**Product**
A four-axis palletizing robot, ready to bolt to the floor, with a side clamp for rows of cartons. Cabinet, fence and conveyors come from others.

**Who needs it**
Packaging plants that still stack by hand. They run their own lines and pay for their own repairs.

**The work**
- Payload 160 kg at the tool flange, tool included. Goods stay upright.
- Reach 2.8 m from the turning axis, with pallets and infeeds at any bearing.
- Pallets 1000 × 1200 mm, decks 150 mm above the floor. Row centres lie 1.4 to 2.2 m from the axis.
- Stacks up to 2.4 m above the floor; rows are carried over finished stacks.
- The clamp takes rows 1100 to 1200 mm long, up to 50 kg.
- The robot turns at 100°/s or more, the tool at 250°/s or more.
- Repeatability ±1 mm.
- Two shifts a day.

**The site**
- Fixed parts within 1.5 × 1.5 m of floor; 5.0 m clear height.
- At most 3 t, for the plant's fork truck.
- Indoors, carton dust, IP54.
- 400 V three-phase, 8 kW; air at 6 bar.
- Tool flange to ISO 9409-1-160-6-M10, for tools that plants already own.

**Safety and repair**
- If power or air fails, neither arm nor row may drop.
- A trapped person can be freed with the drives off.
- A runaway at full load, speed and reach is stopped without the controller's help.
- Grease is changed, and axis zeros are restored, on site with hand tools.

**Business**
- 150 a year.
- Price aim €60,000, without the cabinet.

---

### What the pallets ask of the arm

The clamp's jaws end 782 mm below the tool flange, which lies 240 mm below the wrist pivot. For a pallet deck at 150 mm the pivot comes down to 1.17 m above the floor. To pass over a 2.4 m stack it rises to 3.42 m.

The flange carries 160 × 9.81 = 1570 N. The shoulder is loaded most with the lower arm level. The waist is loaded most when stopped at full reach and speed: I estimate 3,330 kg m², so ½ × 3,330 × 2.09² = 7.3 kJ.

### Four choices that fix the layout

| Question | Chosen | Rejected, and why |
|---|---|---|
| Arm | Parallel links, main motors at the shoulder | Motor and reducer at the elbow: about 140 kg at 1.3 m adds 1.8 kN m to the shoulder's 5.6. Gantry: rows 2.2 m out on both sides need a span over 4.4 m; we have 1.5 m of floor |
| Height | 1.25 m stand, shoulder at 2.45 m | On the floor, the pivot would lie 2.22 m above and 1.68 m ahead of the shoulder, 2.78 m away; the arms span 2.62 m |
| Lower arm's balance | Springs, about 90 kg with drum and rod | A weight giving the same 3.0 kN m at 0.5 m would be 610 kg, taking most of what the 3 t leaves |
| Waist stop | A lever that swings aside | A fixed post of 56 mm against the 70 mm buffer at radius 300 loses (70 + 56)/300 rad, or 24° of the full turn |

### Links that keep the row upright

The lower arm is 1300 mm and the forearm 1380. They open to 155.5° at most and span 2.62 m. The shoulder's 280 mm offset and the tool's 245 bring the reach to 3.14 m.

One parallelogram drives the forearm through a 470 mm crank and a push rod. Two more, joined by a triangle at the elbow, hold the wrist level without a motor. A flat parallelogram has no lever, so the controller keeps at least 20° between the arms.

Elbow and wrist run on preloaded pairs of tapered roller bearings, and the rods on double-row ones. Plain bushes would add play against the ±1 mm.

### Two drives on one shoulder axis

Lower arm and crank sit between two cheeks, each on its own reducer. At peak torque the push rod pulls 14.4/0.47 = 31 kN square to the crank, 180 mm from the reducer's face. That would tilt the reducer with 5.5 kN m. A shaft on the arm's foot therefore runs in a bearing in the crank's hub, and the force closes there.

| Axis | Needs | Gets, rated |
|---|---|---|
| Waist | 3,330 kg m² at full reach | Motor 48 N m × 3.9 × 37.34 × 0.85 = 5.9 kN m; the reducer limits it to 4.9 (1.5 rad/s²) |
| Lower arm | 5.6 kN m level, less 3.0 from the springs; worst 3.3, at 60° forward | 48 × 142.4 × 0.85 = 5.8 kN m |
| Crank | (160 + 65) × 9.81 × 1.38 = 3.0 kN m, about 3.5 with forearm and rod, before its counterweight | 5.8 kN m |
| Tool | At most 40 kg m² with clamp and row | 7.7 × 81 × 0.85 = 530 N m (13 rad/s²) |

The springs pull 281 mm × 44 N/mm = 12.4 kN with the arm level, at a lever of 241 mm.

The price aim decides here: three axes share one motor type, and both shoulder axes share one reducer type. That also cuts the plant's stock of spares.

### A waist with a hole through it

The hollow reducer leaves a 100 mm bore for the lines. They are gripped below and above it and twist over 0.7 m: 180° is 257° a metre, and the cable is rated for 360.

A steel dog under the turret pushes the stop lever against a post at 182° either way. It holds the drive's peak, 12.25/0.3 = 41 kN, and bends in a harder crash. It is pressed in and is renewed. The arms land on polyurethane buffers 2° past their ranges.

### The clamp

The 63 mm cylinder closes on its rod side: 2,803 mm² × 0.6 MPa = 1.68 kN. Two pads at a friction of 0.5 hold 1.68 kN. A 50 kg row lifted at 0.5 g and swung at full speed and reach asks √(736² + 690²) = 1.0 kN. The jaws are screwed together, since welds would weaken 6061-T6 where every grip bends it.

### Pieces, at 150 a year

| Pieces | Material | Process, and what it asks |
|---|---|---|
| Base, turret, crank, rods, triangle, balancer drum | Ductile iron | Sand cast, then milled: draft, even walls, feeders at heavy bosses |
| Motor plates | Cast iron | Sand cast, milled |
| Lower arm, forearm, wrist housing | Aluminium A356 | Sand cast: hollow arms with core windows, an open wrist |
| Stand, fork pockets | S235 | Sawn tube, cut plate, welded; top faced afterwards |
| Counterweight | S235 | Flame cut from plate |
| Gears | 42CrMo4 | Hobbed, induction hardened |
| Shafts and pins; caps, sleeves, tool flange | 42CrMo4; C45 | Turned |
| Clamp | Aluminium profile, bar, plate and sheet | Sawn, laser cut or turned; drilled, milled; hood folded, tray spun |
| Balancer springs | Spring steel | Coiled, ends ground, shot peened |
| Base panels, floor and arm covers | Sheet steel | Laser cut, flat |

Sand casting serves the price aim: its patterns pay back at this volume. Aluminium castings are kept to the arms and wrist. The same forearm in iron would weigh about 80 kg more and add 1.0 kN m at the shoulder.

Motors, reducers, bearings, seals, bronze bushes, buffers, cylinder, guides, valve and connectors are bought.

### Lines

Three plugs and an air coupling sit on the base. The wrist's lines run inside both arms. The clamp's lead and hose lie in a tray as a flat spiral, which takes ±360° of tool turn.

### Assembly and service

Stops, waist reducer and base are joined to the turret, and that unit goes onto the stand. Lower arm and crank are lifted between the cheeks, and the shoulder reducers enter from outside. Forearm, push rod, triangle, wrist, levelling rods and balancer follow, then counterweight, panels and clamp.

Every gearbox has fill plugs and a drain; the waist's drain is reached from inside the stand, with its floor cover off. Without ports, the elbow and wrist bearings would have to be opened for grease. So each of the forearm's two hubs has a nipple on one side of the spacer between its bearings, and a plugged relief port on the other. Six 5 mm holes let the grease past the spacer's collar, as the 0.3 mm gap round it would choke the flow and load the seals. A gauge pin through two reamed holes sets each axis to zero. An arm must be at rest before its motor comes off, as the brake goes with it. The lower arm is let down onto its forward buffer with its brake button: even with an empty flange, 5.6 − 2.0 = 3.6 kN m outweigh the springs' 3.1 there. The forearm is hung plumb, with the lower arm half forward and the clamp left on. With an empty flange its 3.5 − 2.2 = 1.3 kN m would barely outweigh the 0.8 or so of counterweight and crank and the push rod's 55 × 9.81 × 0.47 = 0.25 kN m. The clamp weighs at least 60 kg and adds 60 × 9.81 × 1.38 = 0.8 kN m, so the forearm stays down. An arm that can't be driven there must be slung first.

### Check

| Target | Verdict |
|---|---|
| 160 kg, upright | Met on drive torque: at most 3.5 kN m on an arm's drive, against 5.8; structure to be tested |
| Reach 2.8 m, any bearing | Met: 3.14 m, ±180° |
| Deck at 150 mm, rows 1.4–2.2 m out | Met: jaw tips reach 116 mm at worst. Nothing lower can be served at 1.4 m |
| Over 2.4 m stacks | Met: tips clear 3.0 m |
| Rows 1100–1200 mm, 50 kg | Met: jaws span 1029 to 1279 mm. Friction of 0.5 to be tested. Heavier rows need another clamp. The row leaves 160 − 50 = 110 kg for the clamp, which is to be weighed |
| 100 and 250°/s | Met: 120 and 300 |
| ±1 mm | To be tested; payload sinks the tool an estimated 1.4 mm through the turret, which the controller must correct between empty and laden moves |
| Two shifts | Not shown: the lives of reducers and bearings, fatigue of springs and castings, and the motors' heat must be worked out for the plant's cycle, then tested |
| 1.5 × 1.5 m | Met: 1.31 m over the fork pockets; hanging leads stay within 0.68 m of the centre line |
| 5.0 m height | Met: 4.52 m, 4.56 on the buffer |
| 3 t | About 2.34 t by estimate; to be weighed |
| IP54 | To be tested; the arm's cover has no gasket and both arms have open windows, but only the lines lie inside. The floor cover has no gasket either and needs one, as the base's two circuit boards lie above it |
| 400 V, 8 kW; 6 bar | Voltage and air met: the motors are for 400 V, and the clamp's force is reckoned at 6 bar. Power to be tested: motor ratings add up to 24.5 kW, so they can't all run at full. The controller must cap their joint draw, which may slow the cycle |
| ISO flange | Met: six M10 on a 160 mm circle, round a 100 mm recess |
| Nothing drops | Arms met: brakes hold 72 × 142.4 = 10.3 kN m, against 3.5 at most. The clamp has a latching valve and a check valve; leakage to be tested |
| Freeing a person | Missed for the arms, though each brake has a release button. The buttons need the cabinet's 24 V, and a released arm sinks unless slung. Each main motor needs a hand drive that winds the arm off a person against the closed brake, without 24 V. Winding takes 72 N m for the brake and up to 3300/(142.4 × 0.85) = 27 for the load. That would twist the motors' 12 mm rear shaft ends with 290 MPa, where plain C45 yields near 200, and the encoders sit on them; where the drive takes hold is to be worked out. The jaws need no power: with the air shut off, a button on the cylinder's elbow vents the rod side, and they are pushed open by hand. This is to be tested; the row falls unless propped |
| Runaway | Missed on the tool axis, which has no end stop. It needs one that leaves nearly two turns and stops a runaway at 333°/s, the wrist motor's top speed. Waist and arms to be tested, after a sum of the energy that the arms' buffers must take; dog and buffers are spent in a crash |
| Grease and zeros on site | Met: plugs on the gearboxes, a nipple and a relief port at elbow and wrist, gauge pins for the zeros |
| €60,000 | Not costed; served by shared drives and sand castings |

Close to the base the clamp must stand across the arm.

The model that follows doesn't have the tool axis's end stop, the main motors' hand drives or the floor cover's gasket yet. All three must be in it before it is released.

design.py (build123d, millimetres) builds the pieces and their assembly, and ends with product, the parts list, where each made piece names the folder of its shop programs. Its other words: bodies: what moves as one, the first standing still; joins: how the copies of a body hold; joints: a tree, each at 0 in the pose drawn; stops: copies that meet at the end of a range; loops: pins that close a linkage; couples: gears, screws, belts and cables; followers: pushed along until they touch; springs: their two ends; cables: drawn only; order: each copy with the way it comes from, and how far; show: about six seconds of the product at work; stands: false if it is held, hung or bolted down; mounted: what a wall, door or bench holds; pushed: stays until it is moved on; yearly: how many are made in a year; spec: the ratings, loads, sizes and flows of such a product; drives: what moves each axis; tools: tool points with their payload; unit: two parts of one bought reducer or screw; tolerances: datums, sizes and fits that matter, by piece. Part 1 of 5:

FILE: design.py
"""Four-axis parallel-link palletizing robot, 160 kg, on its stand, with a pneumatic side clamp.

Links are built with X along the link and Z along the pivots. Their Z, called the side, is
measured from the arm's middle plane and is positive on the side of the levelling rods."""

import math
from collections import namedtuple
from functools import cache

from build123d import *


O = (0, 0, 0)
FLIP = Rot(180, 0, 0)
ALONG_X = Rot(0, 90, 0)
STANDING = (Align.CENTER, Align.CENTER, Align.MIN)
PITCH = {3: 0.5, 4: 0.7, 5: 0.8, 6: 1, 8: 1.25, 10: 1.5, 12: 1.75, 16: 2, 20: 2.5}  # ISO 261 coarse
CLEAR = {3: 3.4, 4: 4.5, 5: 5.5, 6: 6.6, 8: 9, 10: 11, 12: 13.5, 16: 17.5, 20: 22}  # ISO 273 medium
STOCK = 4  # on the machined faces of castings
DRAFT = 1.5
LEAD = 0.8  # lead-in chamfer of seats and shaft ends
BREAK, ROUGH_BREAK = 0.5, 1  # chamfers of the cut edges that a hand meets; the larger beside a cast or torch-cut skin
SLIP = 0.04  # off a shaft or spigot that slides into its seat
TIGHT = 0.01  # on a shaft under a bearing, k5
BITE = 0.03  # off a seat that a bearing is pressed into, N7
FIXTURE_D = 8  # holes by which castings are screwed down for milling
RING_DEPTH = 0.8  # of an O-ring's groove, in cords

# A machined feature runs from "at" along "way". A face is cleared of stock down to "at".
# A "rim" breaks the outer edge of the face that lies round "at", and a "mouth" the edge of a round recess.
Cut = namedtuple("Cut", "kind at way d depth")
# A turned piece: where it starts on Z, then (diameter, end) of each step outside and in the bore; a bore of 0 is a web.
Round = namedtuple("Round", "start outside bore", defaults=[()])


def polar(radius, angle, centre=(0, 0)):
    return (centre[0] + radius * math.cos(math.radians(angle)), centre[1] + radius * math.sin(math.radians(angle)))


def circle_of(count, diameter, start=0):
    return [polar(diameter / 2, start + 360 * k / count) for k in range(count)]


def grid_of(xs, ys):
    return [(x, y) for x in xs for y in ys]


def from_below(spots):
    return [(x, -y) for x, y in spots]


def both(size, middle=0):
    return (middle - size, middle + size)


def cuts(kind, d, depth, z=0, spots=((0, 0),)):
    """Features of one size, worked downward from the height z."""
    return [Cut(kind, Vector(x, y, z), Vector(0, 0, -1), d, depth) for x, y in spots]


def ring_cuts(ring, z=0):
    """The groove of an O-ring (bore, cord) in a face: it squeezes the cord by a fifth."""
    return cuts("ring", ring[0], RING_DEPTH * ring[1], z)


def rim_cuts(z=0):
    return cuts("rim", 0, ROUGH_BREAK, z)


def ring_width(depth):
    return round(depth / RING_DEPTH) + 1


def placed(features, *places):
    return [f._replace(at=(p * Pos(f.at)).position, way=(p * Pos(f.way)).position - p.position) for p in places for f in features]


def at_each(spots, z, *places, turn=Location()):
    return [p * Pos(x, y, z) * turn for p in places for x, y in spots]


# ---- Skeleton and pose
STAND_H = 1250
SHOULDER = (-280, 1200)  # ahead of the waist axis, above the stand
LOWER_ARM, FOREARM, CRANK = 1300, 1380, 470
REAR_LEG, REAR_LEG_ANGLE = 300, 22  # the triangle's rear leg, and the lug on the turret
FRONT_LEG, FRONT_LEG_ANGLE = 560, 142  # its front leg, and the horn on the wrist
TOOL_OUT, TOOL_DOWN = 245, 240
TRUNNION = (380, 1185)
SPRING_LEVER, SPRING_LEVER_ANGLE = 245, -103  # the balancer's pin on the lower arm
WAIST_POSE, ARM_POSE, FOREARM_POSE, CRANK_POSE, TOOL_POSE = -11, 111, 219, 41, 18
UPPER_ROD_SIDE, BALANCER_SIDE, LOWER_ROD_SIDE = 180, 226, 297
ARM_LIMITS, FOREARM_LIMITS, OVERRUN = (45, 180), (164.5, 300), 2  # the buffers are met so far past the controller's limits
# At its zero a gauge pin passes through two reamed holes, one on each side of the axis: arm to the base's front, lower arm upright,
# forearm level
WAIST_ZERO, ARM_ZERO, FOREARM_ZERO, GAUGE_D, WRIST_GAUGE_D = -90, 90, 180, 8, 6

CRANK_PIN = polar(CRANK, CRANK_POSE)
TAIL_PIN = polar(CRANK, CRANK_POSE - FOREARM_POSE)
REAR_PIN = polar(REAR_LEG, REAR_LEG_ANGLE)
FRONT_PIN = polar(FRONT_LEG, FRONT_LEG_ANGLE)
SPRING_PIN = polar(SPRING_LEVER, SPRING_LEVER_ANGLE)
SPRING_LINE = Vector(polar(SPRING_LEVER, SPRING_LEVER_ANGLE + ARM_POSE, SHOULDER)) - Vector(TRUNNION)
SPRING_REACH = SPRING_LINE.length

SIDE_VIEW = Rot(90, 0, 0)  # X back, Y up, Z to the side
UPRIGHT = Rot(-90, 0, 0)
ON_SHOULDER = SIDE_VIEW * Pos(*SHOULDER)
AT_BASE = Pos(0, 0, STAND_H)
AT_TURRET = AT_BASE * Rot(0, 0, WAIST_POSE)
AT_SHOULDER = AT_TURRET * ON_SHOULDER
AT_ARM = AT_SHOULDER * Rot(0, 0, ARM_POSE)
AT_ELBOW = AT_SHOULDER * Pos(*polar(LOWER_ARM, ARM_POSE))
AT_FOREARM = AT_ELBOW * Rot(0, 0, FOREARM_POSE)
AT_WRIST = AT_ELBOW * Pos(*polar(FOREARM, FOREARM_POSE))
AT_PUSH_ROD = AT_SHOULDER * Pos(*CRANK_PIN) * Rot(0, 0, ARM_POSE)
AT_LOWER_ROD = AT_SHOULDER * Pos(*REAR_PIN, LOWER_ROD_SIDE) * Rot(0, 0, ARM_POSE)
AT_UPPER_ROD = AT_ELBOW * Pos(*FRONT_PIN, UPPER_ROD_SIDE) * Rot(0, 0, FOREARM_POSE)
AT_DRUM = AT_TURRET * SIDE_VIEW * Pos(*TRUNNION, BALANCER_SIDE) * Rot(0, 0, math.degrees(math.atan2(SPRING_LINE.Y, SPRING_LINE.X)))
AT_TOOL = AT_WRIST * Pos(-TOOL_OUT, -TOOL_DOWN) * UPRIGHT * Rot(0, 0, TOOL_POSE)

# ---- Servo motors: flange on z = 0, shaft downward; 180 and 130 frames, keys to DIN 6885
Motor = namedtuple("Motor", "frame flange length cap_d cap spigot spigot_h circle screw shaft shaft_l key rotor_d socket ring")
MAIN_MOTOR = Motor(180, 18, 290, 120, 50, 114.3, 4, 200, 12, 35, 70, (10, 8, 50), 112, 40, (125, 3))
WRIST_MOTOR = Motor(130, 12, 145, 84, 35, 110, 5, 145, 8, 22, 55, (6, 6, 40), 76, 28, (116, 2))
SHAFT_SHOULDER, ENCODER_SOCKET, SOCKET_H, SOCKET_THREAD, PLUG_L = 8, 22, 22, 10, 55

# ---- Cycloidal reducers: output face on z = 0, input above
Reducer = namedtuple("Reducer", "carrier_d nose body_d flange_d flange_from flange_to length carrier_l input_d input_to ratio")
WAIST_REDUCER = Reducer(400, 25, 440, 520, 25, 150, 163, 150, 160, 168, 37.34)  # RV-500C size
SHOULDER_REDUCER = Reducer(290, 12, 345, 395, 110, 145, 160, 130, 60, 182, 142.44)  # RV-700N size
WRIST_REDUCER = Reducer(146, 6, 160, 190, 50, 70, 78, 66, 36, 102, 81)  # RV-100N size
WAIST_MOTOR_ANGLE, WAIST_MOTOR_Z = 78, 865
WAIST_CASE_BOLTS, WAIST_CARRIER_BOLTS = circle_of(18, 490, WAIST_MOTOR_ANGLE)[1:], circle_of(12, 330, 15)  # none under the pinion
SHOULDER_CASE_BOLTS, SHOULDER_CARRIER_BOLTS = circle_of(16, 370, 11.25), circle_of(18, 240, 10)
WRIST_CASE_BOLTS, WRIST_CARRIER_BOLTS = circle_of(8, 175, 22.5), circle_of(8, 125, 22.5)
WAIST_RING, TUBE_RING, SHOULDER_RING, WRIST_RING, WRIST_RING_Z = (450, 4), (116, 3), (320, 4), (157, 2), 74
WAIST_BOLT_GRIP, INPUT_FROM, INPUT_GRIP = 38, 36, 11
# Grease goes in on the input side and leaves on the output side, which the driven link closes with an O-ring
HUB_RING, FLANGE_RING, WAIST_DRAIN, DRAIN_D = (270, 3), (138, 2), [(0, 105)], 6.5


def drain_cuts(length):
    return cuts("drill", DRAIN_D, length) + cuts("tap", 8, 19) + cuts("cone", 8, 3)


# ---- Harness: a way through a grommet is (spot, cable's diameter)
WAIST_WAYS = [(polar(30, angle), d) for angle, d in ((80, 16), (30, 8), (185, 16), (220, 8), (115, 16), (150, 8), (250, 10), (280, 8), (310, 7), (340, 8))]
WAIST_WAYS.append(((0, 0), 7))  # the earth wire
CHEEK_WAYS = [((14, 14), 16), ((14, -12), 8), ((-14, 14), 16), ((-14, -12), 8)]
FOREARM_WAYS = [((-7, -7), 10), ((7, 7), 8)]
CLIP_D, CLIP_T, CLIP_EYE, CLIP_CUTS = 25, 2, (24, 14.5), cuts("tap", 6, 13)  # DIN 3016
LINE_CLIP_D, LINE_CLIP_EYE, DECK_WAYS = 15, (19, 9.5), [((0, 5), 7), ((0, -5), 8)]  # for the clamp's lead and hose
EARTH_LUG_T, EARTH_LUG_END, EARTH_CUTS = 1.5, (28, 0, 4.5), cuts("tap", 8, 14)
# The waist's lines are gripped on a bridge at the foot of the base and in a collar on the turret, and twist over the 0.7 m between.
GRIP_D, GRIP_L = 100, 30
BRIDGE_L, BRIDGE_W, BRIDGE_T, BRIDGE_Z, BRIDGE_LUG_T, BRIDGE_SCREWS = 630, 140, 10, 150, 14, grid_of(both(302), both(18))
COLLAR, COLLAR_SCREWS = Round(0, [(168, 7), (130, 44)], [(116, 14), (GRIP_D, 44)]), circle_of(4, 152, 45)
COLLAR_CUTS = cuts("drill", CLEAR[6], 7, 7, COLLAR_SCREWS)

# ---- Stand
STAND_W, STAND_TUBE, STAND_WALL, STAND_CORNER = 1200, 120, 5, 10
TOP_PLATE_RAW, TOP_PLATE_T, TOP_PLATE_HOLE, MID_RAIL_Z = 30, 27, 600, 505  # the top is faced after welding
FLOOR_COVER_D, FLOOR_COVER_T, FLOOR_COVER_SCREWS = 660, 2, circle_of(6, 630)  # shuts the way to the waist's screws
FOOT_W, FOOT_T, FOOT_INSET, GUSSET, FOOT_GUSSET, GUSSET_T = 320, 20, 80, 190, 160, 10
LEG_AT = (STAND_W - STAND_TUBE) / 2
LEG_L, RAIL_L = STAND_H - TOP_PLATE_T - FOOT_T, STAND_W - 2 * STAND_TUBE
ANCHORS = [(110, 110), (-130, 110), (110, -130)]
VENT_CUTS = placed(cuts("drill", 6, STAND_WALL, STAND_TUBE / 2, [(0, 300)]), SIDE_VIEW)  # lets the air out in welding
QUARTERS = [Rot(0, 0, a) for a in (0, 90, 180, 270)]
HALVES = QUARTERS[::2]

# ---- Base
BASE_D, BASE_H, BASE_WALL, BASE_SHOULDER_R, BASE_FOOT_T, BASE_ROOF_Z, BASE_THROAT = 700, 630, 14, 85, 36, 580, 270
BASE_FOOT = [(390, -320, 70), (390, 320, 70), (-390, 320, 70), (-390, -320, 70)]
BASE_BOLTS = grid_of(both(320), both(270)) + grid_of(both(270), both(320))
BASE_DOWELS, DOWEL_DEPTH = [(-400, -320), (400, 320)], 16
BASE_FIXTURE = grid_of(both(425), both(60))
WAIST_SEAT_Z = 610
PANEL_W, PANEL_H, PANEL_T, PANEL_OUT, PANEL_Z, PANEL_RIM = 400, 236, 4, 370, 302, 30
PANEL_SCREWS = grid_of((-185, 0, 185), both(103))
ON_PANELS = [turn * Pos(0, -PANEL_OUT, PANEL_Z) * SIDE_VIEW for turn in HALVES]  # the second, a service cover
PLUG_SPOTS, AIR_INLET, AIR_INLET_D = [(-120, 8), (-45, 8), (30, 8)], (130, 50), 16
GASKET_T, PANEL_BOSS_H, PANEL_BOSS_D = 6, 4, 13  # the panels seat on bosses, with their closed-cell foam squeezed by a third
INLET_HOLE, INLET_SCREWS = (35, 108), grid_of(both(16), both(65))  # heavy-duty connector, size 24 B
INLET_H, HOOD_H, HOOD_L, HOOD_OUTLET = 28, 70, 120, 42
BUTTON_SPOTS, BUTTON_D = grid_of((95, 140), (-10, -55)), 16  # on the connector panel, behind the robot and away from its arm
BOARD_W, BOARD_H, BOARD_T, BOARD_CORNER, STANDOFF_H = 130, 80, 1.6, 3, 15
BOARD_SPOTS, BOARD_SCREWS = [(-82, -25), (82, -25)], grid_of(both(60), both(35))
BRAKE_INPUT, BRAKE_OUTPUT, BUTTON_HEADERS = (-40, -25), (30, -25), grid_of((-34, -8, 18, 44), (25,))
ENCODER_INPUT, ENCODER_HEADERS = (44, -22), grid_of((-42, -13, 16, 45), (25,))
CELL_SPOTS = grid_of((-18,), (-25, -6))  # two holders for AA cells
CELL_PEGS = [(x + 23.24 * side, y - 6 * side) for x, y in CELL_SPOTS for side in (1, -1)]
STANDOFF_SPOTS = [(x + u, y + v) for x, y in BOARD_SPOTS for u, v in BOARD_SCREWS]
POCKET_W, POCKET_H, POCKET_WALL, POCKET_L, POCKET_X = 240, 120, 8, 640, 535
BAR_L, BAR_W, BAR_T, BAR_X, BAR_Y, BAR_Z = 300, 100, 30, 385, 170, 50
BAR_SCREWS, BAR_END = grid_of((0,), both(20)), 30
ON_BARS = [turn * Pos(BAR_X, y, BAR_Z) for turn in HALVES for y in both(BAR_Y)]
EYE_BOLT_SPOTS = grid_of((45,), both(270))
ON_BASE_EARTH = Pos(0, -160, BASE_ROOF_Z) * QUARTERS[1] * FLIP
# The waist's stop: a dog under the turret pushes a lever on the base aside, which leaves the waist its full turn, until the lever meets a post.
# The dog is the part that gives. It holds the drive's peak torque at 260 MPa; the 7.3 kJ of full load, speed and reach bend it by 33 degrees, at 150 kN
# at most, and it is renewed. The post stands right behind the lever's nose, so that the pivot takes a fifth of that force. Sizes
DOG_SPOT, DOG_BUFFER, DOG_BUFFER_Z, DOG_SEAT, DOG_BOSS_D = (-300, 0), (45, 70, 50), 642, (55, 110), 110
SWING_R, SWING_L, SWING_HUB_R, SWING_NOSE_HALF, SWING_T, SWING_BORE, SWING_ANGLE = 480, 188, 36, 23, 40, 40, 23
# The nose is pointed: the dog, coming round from the other side, lifts the lever off its post and doesn't wedge on it
SWING_TIP, SWING_EDGE = 210, 5
SWING_LINE = [(0, 0, SWING_HUB_R), (SWING_NOSE_HALF - SWING_EDGE, SWING_L, SWING_EDGE), (0, SWING_TIP, SWING_EDGE),
              (SWING_EDGE - SWING_NOSE_HALF, SWING_L, SWING_EDGE)]
SWING_CUTS = cuts("seat", SWING_BORE, SWING_T, SWING_T)
SWING_BUSH = Round(0, [(SWING_BORE - 0.1, SWING_T + 0.5), (58, SWING_T + 8)], [(20.5, SWING_T + 8)])
ON_SWING, STOP_HEAD_D, STOP_ALONG, STOP_SEAT, STOP_BOSS_D = Pos(0, -SWING_R, BASE_H), 56, 155, (50, 64), 92
STOP_SPOT = Vector(SWING_HUB_R + STOP_HEAD_D / 2, STOP_ALONG).rotate(Axis.Z, math.degrees(math.asin((SWING_HUB_R - SWING_NOSE_HALF) / SWING_L)) - SWING_ANGLE)
STOP_POSTS, STOP_POST_Z = grid_of(both(STOP_SPOT.X), (STOP_SPOT.Y,)), -2
STOP_POST = Round(2 - STOP_SEAT[1], [(STOP_SEAT[0] + 0.08, 0), (STOP_HEAD_D, SWING_T)])
SHELF_LINE, SHELF_TOP, SHELF_T = [(0, 0, 48), (112, 122, 58), (150, 245, 20), (-150, 245, 20), (-112, 122, 58)], -4, 36
WAIST_GAUGE = (400, 55)  # in the rim of the turret's deck

BASE_CUTS = [
    *placed(cuts("bore", 362, STOCK, STOCK - BASE_ROOF_Z), FLIP),
    *cuts("seat", WAIST_REDUCER.carrier_d, BASE_H - WAIST_SEAT_Z, BASE_H),
    *cuts("drill", CLEAR[16], WAIST_SEAT_Z - BASE_ROOF_Z, WAIST_SEAT_Z, WAIST_CARRIER_BOLTS),
    *cuts("bore", 42, 1, BASE_FOOT_T, BASE_BOLTS),
    *cuts("drill", CLEAR[20], BASE_FOOT_T - 1, BASE_FOOT_T - 1, BASE_BOLTS),
    *cuts("ream", 12, BASE_FOOT_T, BASE_FOOT_T, BASE_DOWELS),
    *cuts("fixture", FIXTURE_D, BASE_FOOT_T + STOCK, BASE_FOOT_T, BASE_FIXTURE),
    *placed(cuts("face", 126, STOCK, 0, [(15, 0)]) + cuts("tap", 16, 30, 0, BAR_SCREWS), *ON_BARS),
    *placed(cuts("tap", 6, 15, PANEL_BOSS_H, PANEL_SCREWS), *ON_PANELS), *placed(EARTH_CUTS, ON_BASE_EARTH),
    *placed([*cuts("face", 78, STOCK), *cuts("face", STOP_BOSS_D + 8, STOCK, STOP_POST_Z, STOP_POSTS), *cuts("tap", 20, SHELF_T + 9),
             *cuts("seat", STOP_SEAT[0], STOP_SEAT[1] + 1, STOP_POST_Z, STOP_POSTS)], ON_SWING),
    *placed(cuts("ream", GAUGE_D, SHELF_T, BASE_H + SHELF_TOP, [WAIST_GAUGE]), Rot(0, 0, WAIST_ZERO)),
    *placed(cuts("tap", 8, BRIDGE_LUG_T + 3, -BRIDGE_Z, BRIDGE_SCREWS), FLIP),
]
TOP_PLATE_CUTS = (cuts("tap", 20, TOP_PLATE_T + 5, TOP_PLATE_T, BASE_BOLTS) + cuts("ream", 12, DOWEL_DEPTH, TOP_PLATE_T, BASE_DOWELS)
                  + placed(cuts("tap", 6, 14, 0, FLOOR_COVER_SCREWS) + cuts("fixture", 5, TOP_PLATE_RAW, 0, FLOOR_COVER_SCREWS), FLIP))
FOOT_CUTS = cuts("drill", CLEAR[20], FOOT_T, FOOT_T, ANCHORS)
BAR_CUTS = cuts("drill", CLEAR[16], BAR_T, BAR_T, BAR_SCREWS)
POCKET_CUTS = cuts("drill", CLEAR[20], POCKET_WALL, POCKET_H / 2, EYE_BOLT_SPOTS)
PANEL_CUTS = placed(cuts("tap", 4, PANEL_T + 2, PANEL_T, INLET_SCREWS), *[Pos(*s) for s in PLUG_SPOTS])

# ---- Waist drive
MODULE, PINION_TEETH, GEAR_TEETH, GEAR_T, BACKLASH = 3, 30, 117, 25, 0.12
GEAR_BORE, GEAR_SCREWS, GEAR_HOLES, GEAR_HOLE_D = 130, circle_of(6, 164), circle_of(6, 255, 30), 60
GEAR_FIXTURE = circle_of(3, 255)
WAIST_MOTOR_SPOT = polar(MODULE * (PINION_TEETH + GEAR_TEETH) / 2, WAIST_MOTOR_ANGLE)
ON_WAIST_MOTOR = Pos(*WAIST_MOTOR_SPOT, WAIST_MOTOR_Z) * Rot(0, 0, 180)
PINION = Round(-89, [(MODULE * (PINION_TEETH + 2), -60), (60, -8)], [(52, -71), (MAIN_MOTOR.shaft, -8)])
PINION_WASHER = Round(0, [(48, 6)], [(CLEAR[10], 6)])
CABLE_TUBE = Round(-10, [(160, 0), (110, 235)], [(GRIP_D, 235)])
TUBE_SCREWS = circle_of(4, 140, 45)
TUBE_CUTS = placed(cuts("drill", CLEAR[6], 10, 10, TUBE_SCREWS), FLIP)
TUBE_SEAL = (110, 130, 12)
GEAR_CUTS = cuts("seat", GEAR_BORE, GEAR_T, GEAR_T) + cuts("drill", CLEAR[8], GEAR_T, GEAR_T, GEAR_SCREWS) + cuts("fixture", FIXTURE_D, GEAR_T, GEAR_T, GEAR_FIXTURE)


def motor_seat(motor, depth):
    return cuts("seat", motor.spigot, depth) + ring_cuts(motor.ring) + cuts("tap", motor.screw, motor.screw + 10, 0, circle_of(4, motor.circle, 45))


# ---- Pivots: bearings as (bore, outside, width)
ROD_BEARING, HUB_BEARING, PIVOT_BEARING, PIVOT_SEAL = (40, 75, 50), (55, 90, 60), (60, 95, 23), (75, 95, 10)
ROD_CIRCLIP, HUB_CIRCLIP = (66, 78, 2.5), (82.5, 93.5, 3)  # DIN 472: inside, groove, thickness
EYE_D, EYE_HALF, EYE_GAP, LUG_T, FORK_HALF = 108, 31, 36, 45, 67
HUB_HALF, HUB_GAP, PRONG_HALF, CUP_SIDE = 82, 87, 140, 48
ROD_HALF = ROD_BEARING[2] / 2
CONE_SIDE = CUP_SIDE + PIVOT_BEARING[2]
TRIANGLE_IN, TRIANGLE_OUT = UPPER_ROD_SIDE + EYE_GAP, LOWER_ROD_SIDE - EYE_GAP
HUB_SEAT_DEPTH = 67
TRIANGLE_SEAT = TRIANGLE_OUT - HUB_SEAT_DEPTH
NEAR_CHEEK, FAR_CHEEK = 420, -290


def bearing_seat(bearing, circlip, z, depth, through):
    """A seat with a shoulder under the outer ring and a circlip over it."""
    return [*cuts("seat", bearing[1] - BITE, depth, z), *cuts("bore", bearing[1] - 8, through - depth, z - depth),
            *cuts("groove", circlip[1], circlip[2] + 0.15, z - depth + bearing[2] + circlip[2] + 0.15)]


def headed_pin(side):
    return Round(1 - ROD_HALF, [(ROD_BEARING[0] + TIGHT, side), (52, side + 2.5), (62, side + 7)])


EYE_CUTS = bearing_seat(ROD_BEARING, ROD_CIRCLIP, EYE_HALF, EYE_HALF + ROD_HALF, 2 * EYE_HALF)
LUG_CUTS = cuts("face", 120, STOCK, LUG_T) + cuts("seat", ROD_BEARING[0], LUG_T, LUG_T) + rim_cuts(LUG_T) + placed(cuts("face", 88, STOCK), FLIP)
ROD_PIN, LUG_PIN = headed_pin(EYE_GAP + LUG_T), headed_pin(NEAR_CHEEK - LOWER_ROD_SIDE)
PIN_CUTS = placed(cuts("tap", 12, 26, ROD_HALF - 1), FLIP)
PIN_SPACER = Round(ROD_HALF, [(52, EYE_GAP)], [(40.2, EYE_GAP)])  # pin and cap clamp it between the lug and the bearing's inner ring
PIN_CAP = Round(0, [(52, 2.5), (62, 10)], [(CLEAR[12], 10)])
PIN_CAP_CUTS = cuts("sink", 12, 10, 10)

FORK_BORE, FORK_SCREWS = 50, circle_of(4, 72, 45)
FORK_PIN = Round(-FORK_HALF - 8, [(62, -FORK_HALF - 1), (FORK_BORE - SLIP, -ROD_HALF), (ROD_BEARING[0] + TIGHT, ROD_HALF - 1), (30 - SLIP, 48)])
FORK_PIN_CUTS = cuts("tap", 12, 26, 48)
FORK_SLEEVE = Round(ROD_HALF, [(FORK_BORE - SLIP, FORK_HALF), (88, FORK_HALF + 10)], [(30, 50), (CLEAR[12], FORK_HALF + 10)])
FORK_SLEEVE_CUTS = cuts("drill", CLEAR[6], 10, FORK_HALF + 10, FORK_SCREWS)
FORK_CUTS = [*cuts("face", 110, STOCK, FORK_HALF), *cuts("line", FORK_BORE, 2 * FORK_HALF, FORK_HALF), *rim_cuts(FORK_HALF),
             *placed(cuts("tap", 6, 14, FORK_HALF, FORK_SCREWS), FLIP)]

PIVOT_SCREWS, PIVOT_FLANGE = circle_of(6, 102), PRONG_HALF + 15
PIVOT_SHAFT = Round(-PRONG_HALF - 9, [(88, -PRONG_HALF - 1), (PIVOT_SEAL[0] - SLIP, -CONE_SIDE), (PIVOT_BEARING[0] + TIGHT, CONE_SIDE - 1), (50 - SLIP, 113)])
PIVOT_SHAFT_CUTS = cuts("tap", 16, 34, 113)
# The spacer is ground to suit its hub and its two bearings, for 0.03 to 0.05 of preload. Its collar centres it until the shaft is in.
CUP_SHOULDER_D = 86  # the 32012's cage needs the room from 67 to 85
PIVOT_SPACER = Round(-CUP_SIDE, [(67, -15), (CUP_SHOULDER_D - 0.6, 15), (67, CUP_SIDE)], [(60.3, CUP_SIDE)])
PIVOT_SPACER_CUTS = cuts("drill", 5, 30, 15, circle_of(6, 76))  # let grease past the collar
WRIST_SLEEVE = Round(CONE_SIDE, [(PIVOT_SEAL[0] - SLIP, PRONG_HALF), (124, PIVOT_FLANGE)], [(50, 115), (CLEAR[16], PIVOT_FLANGE)])
STUB_END = TRIANGLE_SEAT + HUB_BEARING[2]
TRIANGLE_STUB = Round(CONE_SIDE, [*WRIST_SLEEVE.outside, (68, TRIANGLE_SEAT), (HUB_BEARING[0] + TIGHT, STUB_END - 1)], [(50, 115), (CLEAR[16], STUB_END - 1)])
SLEEVE_CUTS = cuts("drill", CLEAR[8], PIVOT_FLANGE - PRONG_HALF, PIVOT_FLANGE, PIVOT_SCREWS)
TRIANGLE_CAP = Round(STUB_END, [(68, STUB_END + 2.5), (76, STUB_END + 11)], [(CLEAR[16], STUB_END + 11)])
PRONG_CUTS = [*placed(cuts("face", 150, STOCK, PRONG_HALF) + rim_cuts(PRONG_HALF), Location(), FLIP), *cuts("line", PIVOT_SEAL[0], 2 * PRONG_HALF, PRONG_HALF),
              *cuts("tap", 8, 20, PRONG_HALF, PIVOT_SCREWS)]
CUP_CUTS = placed([*cuts("face", 156, STOCK, HUB_HALF), *cuts("seat", PIVOT_BEARING[1] - BITE, HUB_HALF - CUP_SIDE, HUB_HALF),
                   *cuts("bore", CUP_SHOULDER_D, CUP_SIDE + 0.5, CUP_SIDE), *rim_cuts(HUB_HALF)], Location(), FLIP)

# ---- Turret. Outlines are lists of (x, y, radius), wrapped anticlockwise; a negative radius is hollow.
DECK_FROM = WAIST_SEAT_Z + WAIST_REDUCER.flange_to
DECK_TO, DECK_T, CHEEK_T, FAR_CHEEK_T, CHEEK_BOSS_D, CHEEK_BOSS_T, TURRET_WALL = 836, 20, 22, 32, 424, 90, 18
DECK_PLAN = [(-255, -355, 50), (255, -250, 155), (110, 30, 300), (-255, 225, 50)]
NEAR_CHEEK_LINE = [(-245, 827, 65), (205, 802, 40), (425, 820, -175), (*TRUNNION, 76), (265, 1484, -218), (55, 1296, 60),
                   (0, 1308, 58), (-82, 1362, -36), (*SHOULDER, 216)]
FAR_CHEEK_LINE = [(-245, 827, 65), (-70, 792, 30), (-50, 823, 10), (-52, 874, -40), (*SHOULDER, 216)]
BRACKET_LINE, BRACKET_SIDE, BRACKET_T = [(290, 830, 12), (392, 830, 12), (400, 1040, 28), (*TRUNNION, 58)], 42, 30
# Two cross walls brace the cheeks: each sweeps up into both bosses with a large radius. A wall is (foot, lean, sill, height, thickness)
CROSS_WALLS, HAUNCH_R = [((-286, 820), 119, 155, 325, 26), ((-150, 818), 90, 14, 240, 32)], 90
# Where the cores of its mould meet
DECK_PARTING, BRACKET_MIDDLE, CHEEK_MIDDLES = DECK_TO - 8, BRACKET_SIDE + 13, (NEAR_CHEEK - 2 - CHEEK_T / 2, FAR_CHEEK + 2 + CHEEK_T / 2)
CHEEK_TOP = SHOULDER[1] + 207  # flats that it stands on while its underside is milled
CHEEK_FEET = [(-275, 815), (-340, 965), (-130, 1010)]  # on the far cheek, level with the deck's edge, to lie on for milling
CRADLE_Z, CRADLE_X = 985, 215
CHEEK_SLOTS = [((50, 1162), (118, 1182), 56), ((120, 960), (172, 982), 48)]
# Two ribs inside the near cheek feed the trunnion's boss from the deck, and the rod's lug from the reducer's boss, while the iron freezes
FEED_RIBS, FEED_RIB_W, FEED_RIB_H = [((176, 840), TRUNNION), [polar(r, REAR_LEG_ANGLE, SHOULDER) for r in (CHEEK_BOSS_D / 2 - 10, REAR_LEG)]], 44, 14
CABLE_HOLE, CABLE_HOLE_D = (-225, 885), 76
ON_CABLE_HOLES = [SIDE_VIEW * Pos(*CABLE_HOLE, NEAR_CHEEK - 2) * Rot(0, 180, 0), SIDE_VIEW * Pos(*CABLE_HOLE, FAR_CHEEK + 2)]
ON_TURRET_EARTH, ON_TURRET_CLIP = SIDE_VIEW * Pos(-70, 860, NEAR_CHEEK - 2) * HALVES[1], Pos(60, -285, DECK_TO)
WAIST_PORTS = circle_of(2, 300)  # to fill and to vent the waist's grease
GEAR_ROOM_D, PINION_ROOM_D, DECK_RING_D = 416, 106, 526
ON_NEAR_REDUCER = ON_SHOULDER * Pos(0, 0, NEAR_CHEEK - SHOULDER_REDUCER.flange_from)
ON_FAR_REDUCER = ON_SHOULDER * Pos(0, 0, FAR_CHEEK + SHOULDER_REDUCER.flange_from) * Rot(0, 180, 0)
TRUNNION_FACE = BALANCER_SIDE - BRACKET_SIDE
ON_TRUNNIONS = [SIDE_VIEW * Pos(*TRUNNION, BALANCER_SIDE) * turn * Pos(0, 0, TRUNNION_FACE) for turn in (Location(), FLIP)]
TRUNNION_SCREWS, TRUNNION_D, TRUNNION_RECESS_D = circle_of(4, 66, 45), 40, 96
TRUNNION_RECESSES = (NEAR_CHEEK - 2 - BALANCER_SIDE - TRUNNION_FACE, STOCK)  # their depths in the cheek and in the bracket
DECK_FIXTURE = [(150, -300), (330, -15), (210, 245), (-10, -305)]
CHEEK_FIXTURE = [(0, 1050), (220, 1130), (-30, 1170), (-30, 950), (120, 1060), (250, 1040)]
TURRET_LUG_T = NEAR_CHEEK - LOWER_ROD_SIDE - EYE_GAP
STOP_DOG = Round(DOG_BUFFER_Z - 2, [(DOG_BUFFER[0] + 0.5, DOG_BUFFER_Z + DOG_BUFFER[2]), (DOG_SEAT[0] + 0.08, DECK_FROM + DOG_SEAT[1])])
# The lower arm's rear stop: the flank of its balancer lug meets a buffer on a rib of the deck
ARM_LUG_ROOT, ARM_LUG_END, REAR_BUFFER, REAR_BUFFER_SIDE = 135, 48, (80, 50, 8), 152
LUG_FLANK = math.degrees(math.asin((ARM_LUG_ROOT - ARM_LUG_END) / SPRING_LEVER))
ON_REAR_BUFFER = (ON_SHOULDER * Rot(0, 0, ARM_LIMITS[0] - OVERRUN + SPRING_LEVER_ANGLE) * Pos(SPRING_LEVER, 0, REAR_BUFFER_SIDE) * Rot(0, 0, LUG_FLANK)
                  * Pos(-15, -ARM_LUG_END - REAR_BUFFER[1]) * UPRIGHT)
BUFFER_RIB_LINE, BUFFER_RIB_T = [(-288, 830, 8), (-204, 830, 8), (-216, 893, 8), (-262, 930, 8), (-322, 880, 8)], 28
# Three more stops lie between the cheeks, with one size of buffer
# The lower arm's front lands on the first, on a bracket over the dog's boss.
STOP_BUFFER, BUFFER_PAD_T, FORWARD_PAD = (100, 40, 8), 16, (190, 226)
ON_FORWARD_BUFFER = ON_SHOULDER * Rot(0, 0, ARM_LIMITS[1] + OVERRUN) * Pos(FORWARD_PAD[0], FORWARD_PAD[1] + STOP_BUFFER[1]) * SIDE_VIEW
FORWARD_RIB_LINE, STOP_RIB_T = [(-344, 780, 8), (-290, 780, 8), (-200, 826, 8), (-330, 920, 8), (-502, 913, 8), (-502, 896, 8)], 40
# With the forearm right up, the counterweight lands on the second, in a trough of the deck; right down, a spur of the crank meets the third.
WEIGHT_TIP, WEIGHT_EDGE, WEIGHT_SLOPE, WEIGHT_SOLE, WEIGHT_HEEL_R = (830, 556), 14, 52, 390, 140
WEIGHT_HEEL = (*polar(WEIGHT_HEEL_R - WEIGHT_EDGE, WEIGHT_SLOPE + 90, polar(-WEIGHT_SOLE, WEIGHT_SLOPE, WEIGHT_TIP)), WEIGHT_HEEL_R)
CRANK_STOP_SIDE, SPUR_ANGLE, SPUR_LEVER, TROUGH_W, TROUGH_TURN = -114, 152, 250, 180, 2  # the buffer gives TROUGH_TURN at half its height
AT_CRANK_ENDS = [Rot(0, 0, limit + past - FOREARM_POSE) for limit, past in zip(FOREARM_LIMITS, both(OVERRUN))]
ON_CRANK_STOPS = [ON_SHOULDER * end * Pos(0, 0, CRANK_STOP_SIDE) * place for end, place in zip(AT_CRANK_ENDS, (
    Pos(*WEIGHT_TIP) * Rot(0, 0, WEIGHT_SLOPE) * Pos(65 - WEIGHT_SOLE, -WEIGHT_EDGE - STOP_BUFFER[1]) * UPRIGHT,
    Rot(0, 0, SPUR_ANGLE) * Pos(SPUR_LEVER, STOP_BUFFER[1]) * SIDE_VIEW))]
SPUR_RIB_LINE = [(-294, 830, 8), (-225, 830, 8), (-360, 990, 8), (-396, 938, 8)]
TROUGH_FLOOR_LINE = [(200, 24, 20), (420, 24, 20), (420, 204, 20), (180, 204, 20)]
HUB_PORT_Z, GAUGE_ANGLE, GAUGE_LUG_R, GAUGE_LUG_D = -10, 200, 191, 26  # holes in the hubs' rims, and the lugs on the cheeks that face them
ON_GAUGE_LUGS = [reducer * Rot(0, 0, angle) * Pos(GAUGE_LUG_R, 0, HUB_PORT_Z) for reducer, angle in ((ON_NEAR_REDUCER, GAUGE_ANGLE), (ON_FAR_REDUCER, 180 - GAUGE_ANGLE))]

# The drilling over the dog's seat lets the air out, and takes the drift.
DOG_CUTS = placed(cuts("face", DOG_BOSS_D + 14, STOCK) + cuts("seat", *DOG_SEAT) + cuts("drill", 12, 60, -DOG_SEAT[1]), Pos(*DOG_SPOT, DECK_FROM) * FLIP)
TURRET_CUTS = [
    *placed([*cuts("face", 610, STOCK), *cuts("seat", WAIST_REDUCER.body_d, 15), *cuts("tap", 12, 26, 0, from_below(WAIST_CASE_BOLTS))],
            Pos(0, 0, DECK_FROM) * FLIP),
    *DOG_CUTS, *cuts("face", 180, STOCK, DECK_TO), *cuts("seat", TUBE_SEAL[1], TUBE_SEAL[2], DECK_TO), *cuts("tap", 6, 11, DECK_TO, COLLAR_SCREWS),
    *placed(cuts("tap", 12, 24), ON_REAR_BUFFER, ON_FORWARD_BUFFER, *ON_CRANK_STOPS),
    *cuts("ream", GAUGE_D, DECK_TO - DECK_FROM - STOCK, DECK_TO, [WAIST_GAUGE]),
    *placed(cuts("ream", GAUGE_D, GAUGE_LUG_D + 2, GAUGE_LUG_D / 2 + 1), *[p * ALONG_X for p in ON_GAUGE_LUGS]),
    *placed(cuts("face", 176, STOCK) + cuts("face", 42, STOCK, 0, circle_of(4, MAIN_MOTOR.circle, 45)) + motor_seat(MAIN_MOTOR, 10), ON_WAIST_MOTOR),
    *placed([*cuts("face", CHEEK_BOSS_D + 8, STOCK, SHOULDER_REDUCER.flange_from), *cuts("seat", SHOULDER_REDUCER.body_d, 32, SHOULDER_REDUCER.flange_from),
             *cuts("tap", 12, 28, SHOULDER_REDUCER.flange_from, SHOULDER_CASE_BOLTS)], ON_NEAR_REDUCER, ON_FAR_REDUCER),
    *placed([*cuts("face", 100, STOCK), *cuts("seat", ROD_BEARING[0], TURRET_LUG_T), *placed(cuts("face", 80, STOCK, TURRET_LUG_T), FLIP)],
            ON_SHOULDER * Pos(*REAR_PIN, NEAR_CHEEK)),
    *placed([*cuts("face", TRUNNION_RECESS_D, TRUNNION_RECESSES[0]), *cuts("seat", TRUNNION_D, BRACKET_T), *cuts("tap", 8, 18, 0, TRUNNION_SCREWS)], *ON_TRUNNIONS),
    *cuts("tap", 8, DECK_T + 3, DECK_TO, WAIST_PORTS), *placed(EARTH_CUTS, ON_TURRET_EARTH), *placed(CLIP_CUTS, ON_TURRET_CLIP),
    *placed(cuts("fixture", FIXTURE_D, CHEEK_T, NEAR_CHEEK - 2, CHEEK_FIXTURE), SIDE_VIEW),
    *cuts("fixture", FIXTURE_D, DECK_T, DECK_TO, DECK_FIXTURE),
    *placed(rim_cuts(), Pos(0, 0, DECK_FROM) * FLIP, ON_WAIST_MOTOR, ON_SHOULDER * Pos(*REAR_PIN, NEAR_CHEEK)),
    *placed(rim_cuts(SHOULDER_REDUCER.flange_from), ON_NEAR_REDUCER, ON_FAR_REDUCER),
    *[f for place, depth in zip(ON_TRUNNIONS, TRUNNION_RECESSES) for f in placed(cuts("mouth", TRUNNION_RECESS_D, ROUGH_BREAK, depth), place)],
]

# The motor plate stands in the shoulder reducer's coordinates.
MOTOR_PLATE_FACE, MOTOR_PLATE_RIM, MOTOR_PLATE_HEAD, SKIRT_END, SKIRT_BORE, HEAD_POCKET_D = 190, 172, 158, 111, SHOULDER_REDUCER.flange_d + 2, 20
MOTOR_PLATE_LINE = [(53, 194), (126, 194), (129, 183), (156, 183), (166, 172), (210, 172), (212, SKIRT_END), (195, SKIRT_END), (194, 141), (169, 141),
                    (168, 156), (150, 156), (146, 161), (53, 161)]
GREASE_PLUGS = circle_of(2, 280, 90)
MOTOR_PLATE_CUTS = [
    *cuts("face", 256, STOCK, MOTOR_PLATE_FACE), *cuts("seat", MAIN_MOTOR.spigot, 30, MOTOR_PLATE_FACE), *ring_cuts(MAIN_MOTOR.ring, MOTOR_PLATE_FACE),
    *cuts("tap", MAIN_MOTOR.screw, 20, MOTOR_PLATE_FACE, circle_of(4, MAIN_MOTOR.circle, 45)),  # blind, as grease lies behind them
    *cuts("bore", HEAD_POCKET_D, MOTOR_PLATE_RIM - MOTOR_PLATE_HEAD, MOTOR_PLATE_RIM, SHOULDER_CASE_BOLTS),
    *cuts("drill", CLEAR[12], MOTOR_PLATE_HEAD - SHOULDER_REDUCER.flange_to, MOTOR_PLATE_HEAD, SHOULDER_CASE_BOLTS),
    *placed([*cuts("bore", SKIRT_BORE, SHOULDER_REDUCER.flange_to - SKIRT_END, -SKIRT_END), *cuts("seat", SHOULDER_REDUCER.body_d, 15.2, -SHOULDER_REDUCER.flange_to)], FLIP),
    *cuts("tap", 8, 25, 183, GREASE_PLUGS),
    *rim_cuts(MOTOR_PLATE_FACE), *cuts("mouth", HEAD_POCKET_D, ROUGH_BREAK, MOTOR_PLATE_RIM, SHOULDER_CASE_BOLTS),
    *placed(rim_cuts(-SKIRT_END) + cuts("mouth", SKIRT_BORE, ROUGH_BREAK, -SKIRT_END), FLIP),
]

# ---- Lower arm. Rows are x, then y from and to, side from and to.
ARM_ROWS = [(0, -192, 200, -58, 134), (130, -152, 213, -58, 134), (240, -66, 223, -58, 134), (345, -24, 228, -72, 134), (490, -16, 223, -112, 134),
            (650, -28, 212, -132, 134), (820, -48, 194, -134, 134), (1000, -74, 167, -134, 134), (1180, -102, 131, -134, 134), (1300, -106, 106, -134, 134)]
ARM_WALL, ARM_EDGE, ARM_THROAT, ARM_HUB_D, ARM_HUB_T, PILOT_H = 16, 30, 1150, 310, 44, 6
ARM_FACE = NEAR_CHEEK - SHOULDER_REDUCER.flange_from
ARM_FAR = -61
# A shaft on the arm's foot runs in a self-aligning bearing in the crank's hub. The push rod's force closes through it, and both cheeks carry the arm.
# The bearing floats 3 mm along the shaft, as the reducers place arm and crank
SUPPORT_BEARING, SUPPORT_CIRCLIP, SUPPORT_SCREWS, SUPPORT_SPIGOT, SUPPORT_FLANGE_T = (55, 100, 31), (91.5, 103.5, 3), circle_of(8, 156, 22.5), 80, 13
SUPPORT_PAD_D, SUPPORT_PAD_T, SUPPORT_BOSS_D, SUPPORT_BOSS_SIDE, SUPPORT_SEAT_DEPTH = 192, 36, 132, -78, 40
SUPPORT_SHAFT = Round(-20, [(SUPPORT_SPIGOT - SLIP, 0), (178, SUPPORT_FLANGE_T), (66, 23), (SUPPORT_BEARING[0] - SLIP / 2, 60)])
SUPPORT_SHAFT_CUTS = cuts("drill", CLEAR[10], SUPPORT_FLANGE_T, SUPPORT_FLANGE_T, SUPPORT_SCREWS)
ON_SUPPORT_SHAFT, ON_FORWARD_PAD = Pos(0, 0, ARM_FAR) * FLIP, Pos(*FORWARD_PAD) * UPRIGHT
ARM_LUG_SIDE = BALANCER_SIDE - EYE_GAP - LUG_T
ARM_FIXTURE = [(420, 100), (1060, 40)]
THROAT_PAD_LINE = [(ARM_THROAT - 20, y, 18) for y in (-85, -42)]  # inside the throat: through it the riser feeds the far prong
ON_ARM_BUFFER = Pos(1045, -96, 0) * Rot(90, 0, 0)
ON_FOOT_BUFFER = Pos(252, -70, -10) * Rot(0, 0, 35) * Rot(90, 0, 0)
ON_ARM_COVER = Pos(655, -33, 5) * Rot(0, 0, -6) * Rot(90, 0, 0)
ARM_COVER, ARM_COVER_T, ARM_COVER_SCREWS = (220, 130), 2, [(-97, 0), (97, 0), (0, -52), (0, 52)]
ARM_CABLE_SIDE, CABLE_WINDOW = 35, 90
ON_ARM_CLIP = ON_ARM_COVER * Pos(0, -14, -212)  # inside, facing the cover
HUB_FACE_CUTS = [*cuts("face", ARM_HUB_D + 14, STOCK, PILOT_H), *cuts("seat", SHOULDER_REDUCER.carrier_d, PILOT_H, PILOT_H),
                 *cuts("tap", 16, 34, 0, SHOULDER_CARRIER_BOLTS), *ring_cuts(HUB_RING), *rim_cuts(PILOT_H)]
SUMP_D, SUMP_DEPTH, SUMP_CAP_T = 180, 14, 12  # the room behind the reducer, from which a drilling leads to the drain plug
HUB_DRAIN_CUTS, HUB_GAUGE_CUTS = drain_cuts((ARM_HUB_D - SUMP_D) / 2 + 2), cuts("ream", GAUGE_D, 14)


def on_hub_rim(angle, side):
    return Rot(0, 0, angle) * Pos(ARM_HUB_D / 2 + 1, 0, side) * ALONG_X


ON_ARM_DRAIN = on_hub_rim(160, ARM_FACE + HUB_PORT_Z)
ON_ARM_WINDOWS = [Pos(-197, 0, ARM_CABLE_SIDE) * ALONG_X, Pos(ARM_THROAT, 40) * Rot(0, -90, 0)]  # where the cables enter and leave
ARM_CUTS = [
    *placed(HUB_FACE_CUTS + cuts("seat", SUMP_D, SUMP_DEPTH + SUMP_CAP_T), Pos(0, 0, ARM_FACE)),
    *placed(HUB_DRAIN_CUTS, ON_ARM_DRAIN), *placed(HUB_GAUGE_CUTS, on_hub_rim(GAUGE_ANGLE - ARM_ZERO, ARM_FACE + HUB_PORT_Z)),
    *placed(LUG_CUTS, Pos(*SPRING_PIN, ARM_LUG_SIDE)),
    *placed([*cuts("face", SUPPORT_PAD_D + 10, STOCK), *cuts("seat", SUPPORT_SPIGOT, 2 - SUPPORT_SHAFT.start), *cuts("tap", 10, 25, 0, SUPPORT_SCREWS)], ON_SUPPORT_SHAFT),
    *placed(rim_cuts(), ON_SUPPORT_SHAFT), *placed(PRONG_CUTS, Pos(LOWER_ARM, 0)),
    *placed(cuts("tap", 12, 24), ON_ARM_BUFFER, ON_FOOT_BUFFER),
    *placed(cuts("tap", 6, ARM_WALL + 2, 0, ARM_COVER_SCREWS), ON_ARM_COVER), *placed(CLIP_CUTS, ON_ARM_CLIP),
    *cuts("fixture", FIXTURE_D, 24, 134, ARM_FIXTURE), *placed(cuts("fixture", FIXTURE_D, 70, 134, from_below(ARM_FIXTURE)), FLIP),
]

# ---- Forearm; its y points to the underside
FOREARM_ROWS = [(-470, -78, 44, -63, 63), (-350, -157, -18, -66, 66), (-225, -248, -68, -72, 72), (-135, -296, -52, -76, 76), (0, -331, 50, -78, 78),
                (150, -329, -78, -78, 78), (240, -315, -95, -78, 78), (410, -277, -76, -78, 78), (680, -218, -44, -78, 78), (950, -168, -2, -78, 78),
                (1270, -100, 56, -78, 78), (1380, -74, 74, -78, 78)]
FOREARM_WALL, FOREARM_EDGE, FOREARM_HUB_D, TAIL_THROAT, FOREARM_CORE_D = 13, 24, 126, -360, 74
FOREARM_CORE_PITCH = 35  # between the hollow's sections, which keeps the wall even round the tail's bend
FOREARM_WINDOWS = [(150, -78, 110), (470, -70, 120), (770, -31, 160), (1100, 25, 130)]  # x, y, length; the first takes the cables
FOREARM_WINDOW_W, FOREARM_OUTLET, FOREARM_OUTLET_D = 70, (1130, -48), 60
FOREARM_FIXTURE = [(-180, -170), (900, -90)]
ON_FOREARM_CLIP = Pos(FOREARM_WINDOWS[2][0], -172, 14) * UPRIGHT  # inside, facing a window
ON_FOREARM_OUTLET = Pos(*FOREARM_OUTLET, FOREARM_ROWS[-1][3])
# Grease enters each hub on one side of its spacer's collar, and leaves on the other; the cables pass between the two ports
ON_HUB_NIPPLES, ON_HUB_RELIEFS = ([Rot(0, 0, 150) * Pos(73, 0, side) * ALONG_X, Pos(FOREARM, 70, side) * UPRIGHT] for side in (31, -31))
FOREARM_CUTS = [
    *placed(CUP_CUTS, Location(), Pos(FOREARM, 0)), *placed(CLIP_CUTS, ON_FOREARM_CLIP),
    *placed(cuts("face", 20, STOCK) + cuts("tap", 6, 10) + cuts("drill", 4, 31), *ON_HUB_NIPPLES),
    *placed(cuts("face", 20, STOCK) + drain_cuts(31), *ON_HUB_RELIEFS),
    *placed(FORK_CUTS + placed(cuts("face", 110, STOCK, FORK_HALF) + rim_cuts(FORK_HALF), FLIP), Pos(*TAIL_PIN)),
    *cuts("fixture", FIXTURE_D, 24, 78, FOREARM_FIXTURE), *placed(cuts("fixture", FIXTURE_D, 24, 78, from_below(FOREARM_FIXTURE)), FLIP),
]

CRANK_IN, CRANK_OUT, CRANK_FACE = -66, -118, FAR_CHEEK + SHOULDER_REDUCER.flange_from
WEIGHT_X, WEIGHT_IN, WEIGHT_OUT, WEIGHT_GRIP = 458, -42, -192, 70
CRANK_LINE = [(0, 0, 150), (400, 190, 40), (*CRANK_PIN, 60), (130, 290, -130)]
CRANK_HEAD_LINE = [(300, 205, 34), (375, 205, 34), (424, 270, 28), (*CRANK_PIN, 70)]
CRANK_POCKETS = [([(298, 210, 18), (388, 222, 18)], 42), ([(298, 210, 18), (388, 222, 18), (390, 270, 18), (318, 280, 18)], -80)]  # with their floors
CRANK_STOP_LINE = [(252, 156, 22), (296, 202, 16)]  # meets the buffer on the lower arm's foot
SPUR_LINE = [(70, -75, 50), (288, -26, 12), (288, -12, 12), (100, -12, 12)]
CRANK_PAD_Y, CRANK_PAD_H = 236, 92
ON_WEIGHT = Pos(WEIGHT_X, CRANK_PAD_Y, (WEIGHT_IN + CRANK_OUT) / 2) * Rot(0, 90, 0)
WEIGHT_SCREWS = grid_of(both(17), both(24))
CRANK_FIXTURE = [(190, 10), (160, 120), (300, 130)]
CRANK_PARTING, ON_CRANK_DRAIN = CRANK_OUT + 20, on_hub_rim(260, CRANK_FACE - HUB_PORT_Z)
CRANK_CUTS = [
    *placed(HUB_FACE_CUTS, Pos(0, 0, CRANK_FACE) * FLIP),
    *bearing_seat(SUPPORT_BEARING, SUPPORT_CIRCLIP, SUPPORT_BOSS_SIDE, SUPPORT_SEAT_DEPTH, SUPPORT_SEAT_DEPTH + 7),
    *placed(HUB_DRAIN_CUTS, ON_CRANK_DRAIN), *placed(HUB_GAUGE_CUTS, on_hub_rim(GAUGE_ANGLE + FOREARM_POSE - FOREARM_ZERO, CRANK_FACE - HUB_PORT_Z)),
    *placed(FORK_CUTS + placed(cuts("bore", 94, 2 - CRANK_OUT - FORK_HALF, 2 - CRANK_OUT), FLIP), Pos(*CRANK_PIN)),
    *placed(cuts("tap", 16, 34, 0, WEIGHT_SCREWS) + cuts("ream", 12, 16), ON_WEIGHT),
    *cuts("fixture", FIXTURE_D, CRANK_IN - CRANK_OUT, CRANK_IN, CRANK_FIXTURE),
]
WEIGHT_LINE = [(468, 200, WEIGHT_EDGE), WEIGHT_HEEL, *[(*corner, WEIGHT_EDGE) for corner in (WEIGHT_TIP, (796, 590), (642, 544), (468, 396))]]
WEIGHT_CUTS = [*placed(cuts("face", 27, 100, WEIGHT_GRIP, WEIGHT_SCREWS), ON_WEIGHT),
               *placed(cuts("drill", CLEAR[16], WEIGHT_GRIP, 0, WEIGHT_SCREWS) + cuts("ream", 12, 16), ON_WEIGHT * FLIP)]
ON_WEIGHT_NOTCH, WEIGHT_NOTCH, WEIGHT_NOTCH_DEPTH = ON_WEIGHT * Pos(86, -39), (100, 38, 11), 48  # clears the waist motor while the buffer gives

# ---- Rods and triangle
PUSH_ROD_LINE = [(0, 0, 48), (400, -40, 200), (950, -46, 200), (LOWER_ARM, 0, 48), (915, 55, -150), (400, 66, -150)]
PUSH_ROD_PANELS = [[(125, -46, 28), (335, -140, 42)], [(470, -162, 48), (860, -169, 48)], [(1010, -155, 40), (1185, -62, 30)]]
PUSH_ROD_HALF, PANEL_DEPTH, PUSH_ROD_FIXTURE = 26, 10, [(400, -160), (940, -168)]
LOWER_ROD_LINE = [(0, 0, 34), (335, -38, 120), (LOWER_ARM, 0, 38), (325, 130, -204)]
LOWER_ROD_FIXTURE = [(150, -56), (1150, -18)]
UPPER_ROD_LINE, UPPER_ROD_FIXTURE = [(0, 0, 34), (FOREARM, 0, 34)], [(130, 0), (FOREARM - 130, 0)]
LEVEL_ROD_HALF = 18


def rod_cuts(length, half, fixture):
    return placed(EYE_CUTS, Location(), Pos(length, 0)) + cuts("fixture", FIXTURE_D, 2 * half, half, fixture)


PUSH_ROD_CUTS = rod_cuts(LOWER_ARM, PUSH_ROD_HALF, PUSH_ROD_FIXTURE)
LOWER_ROD_CUTS = rod_cuts(LOWER_ARM, LEVEL_ROD_HALF, LOWER_ROD_FIXTURE)
UPPER_ROD_CUTS = rod_cuts(FOREARM, LEVEL_ROD_HALF, UPPER_ROD_FIXTURE)
TRIANGLE_LINE = [(0, 156, 222), (276, 128, 62), (250, 1394, -1200), (*FRONT_PIN, 55)]
TRIANGLE_POCKET = [(-105, 90, 30), (150, 90, 24), (150, 148, 24), (20, 490, -305), (-300, 272, 22)]  # on the inner face
TRIANGLE_HUB_D, TRIANGLE_HUB_IN, TRIANGLE_WEB, TRIANGLE_FIXTURE = 124, 168, 16, [(-250, 235), (130, 120)]
TRIANGLE_PARTING = TRIANGLE_OUT - TRIANGLE_WEB
TRIANGLE_CUTS = [
    *bearing_seat(HUB_BEARING, HUB_CIRCLIP, TRIANGLE_OUT, HUB_SEAT_DEPTH, TRIANGLE_OUT - TRIANGLE_HUB_IN),
    *placed(LUG_CUTS + placed(rim_cuts(), FLIP), Pos(*FRONT_PIN, TRIANGLE_IN), Pos(*REAR_PIN, TRIANGLE_IN)),
    *rim_cuts(TRIANGLE_OUT), *placed(rim_cuts(-TRIANGLE_HUB_IN), FLIP),
    *cuts("fixture", FIXTURE_D, TRIANGLE_WEB, TRIANGLE_OUT - 2, TRIANGLE_FIXTURE),
]

# ---- Wrist, about its pivot
HORN_LINE = [(-325, -122, 20), (-95, -102, 40), (0, 0, 86), (130, 705, -616), (*FRONT_PIN, 54)]
HORN_WINDOW = [(-232, -28, 40), (-200, 25, 46), (-308, 138, 42)]
WRIST_FAR_LINE = [(-325, -122, 20), (-95, -102, 40), (0, 0, 86), (-230, 70, -150)]
WRIST_PLATE_IN, WRIST_PLATE_OUT, WRIST_POT_D, WRIST_BOSS_D = 104, 136, 236, 134
HORN_SIDE = UPPER_ROD_SIDE - EYE_GAP - LUG_T
WRIST_PARTING = (WRIST_PLATE_IN + WRIST_PLATE_OUT) / 2
FLANGE_T, WRIST_MOTOR_Z, WRIST_PORT_Z = 25, 110, 92
ON_WRIST_REDUCER = Pos(-TOOL_OUT, FLANGE_T - TOOL_DOWN) * UPRIGHT
WRIST_FIXTURE, HORN_FIXTURE = [(135, -50), (135, 50)], [(-385, 235), (-130, 85)]
WRIST_FLOOR_BACK, WRIST_GAUGE = 160, [polar(103, 160)]
# A bracket under the wrist holds the outer end of the clamp's spiral line just over its tray
LINE_BRACKET_X, LINE_BRACKET_W, LINE_BRACKET_H, LINE_BRACKET_T, LINE_BRACKET_SCREWS = (126, 200), 46, 88, 4, grid_of((146,), both(13))
WRIST_FLOOR_Z, LINE_CLIP_DROP = WRIST_REDUCER.flange_to + 8, 68
ON_LINE_BRACKET, ON_BRACKET_CLIP = ON_WRIST_REDUCER * Pos(0, 0, WRIST_FLOOR_Z), Pos(LINE_BRACKET_X[1], 0, -LINE_CLIP_DROP) * ALONG_X * QUARTERS[3]
LINE_BRACKET_CUTS = placed(cuts("tap", 6, LINE_BRACKET_T + 2), ON_BRACKET_CLIP)
ON_WRIST_PORTS = [ON_WRIST_REDUCER * Pos(0, 0, WRIST_PORT_Z) * p  # to fill and to vent its grease
                  for p in (Pos(-WRIST_POT_D / 2, 0) * Rot(0, -90, 0), Pos(0, WRIST_PLATE_OUT) * UPRIGHT)]
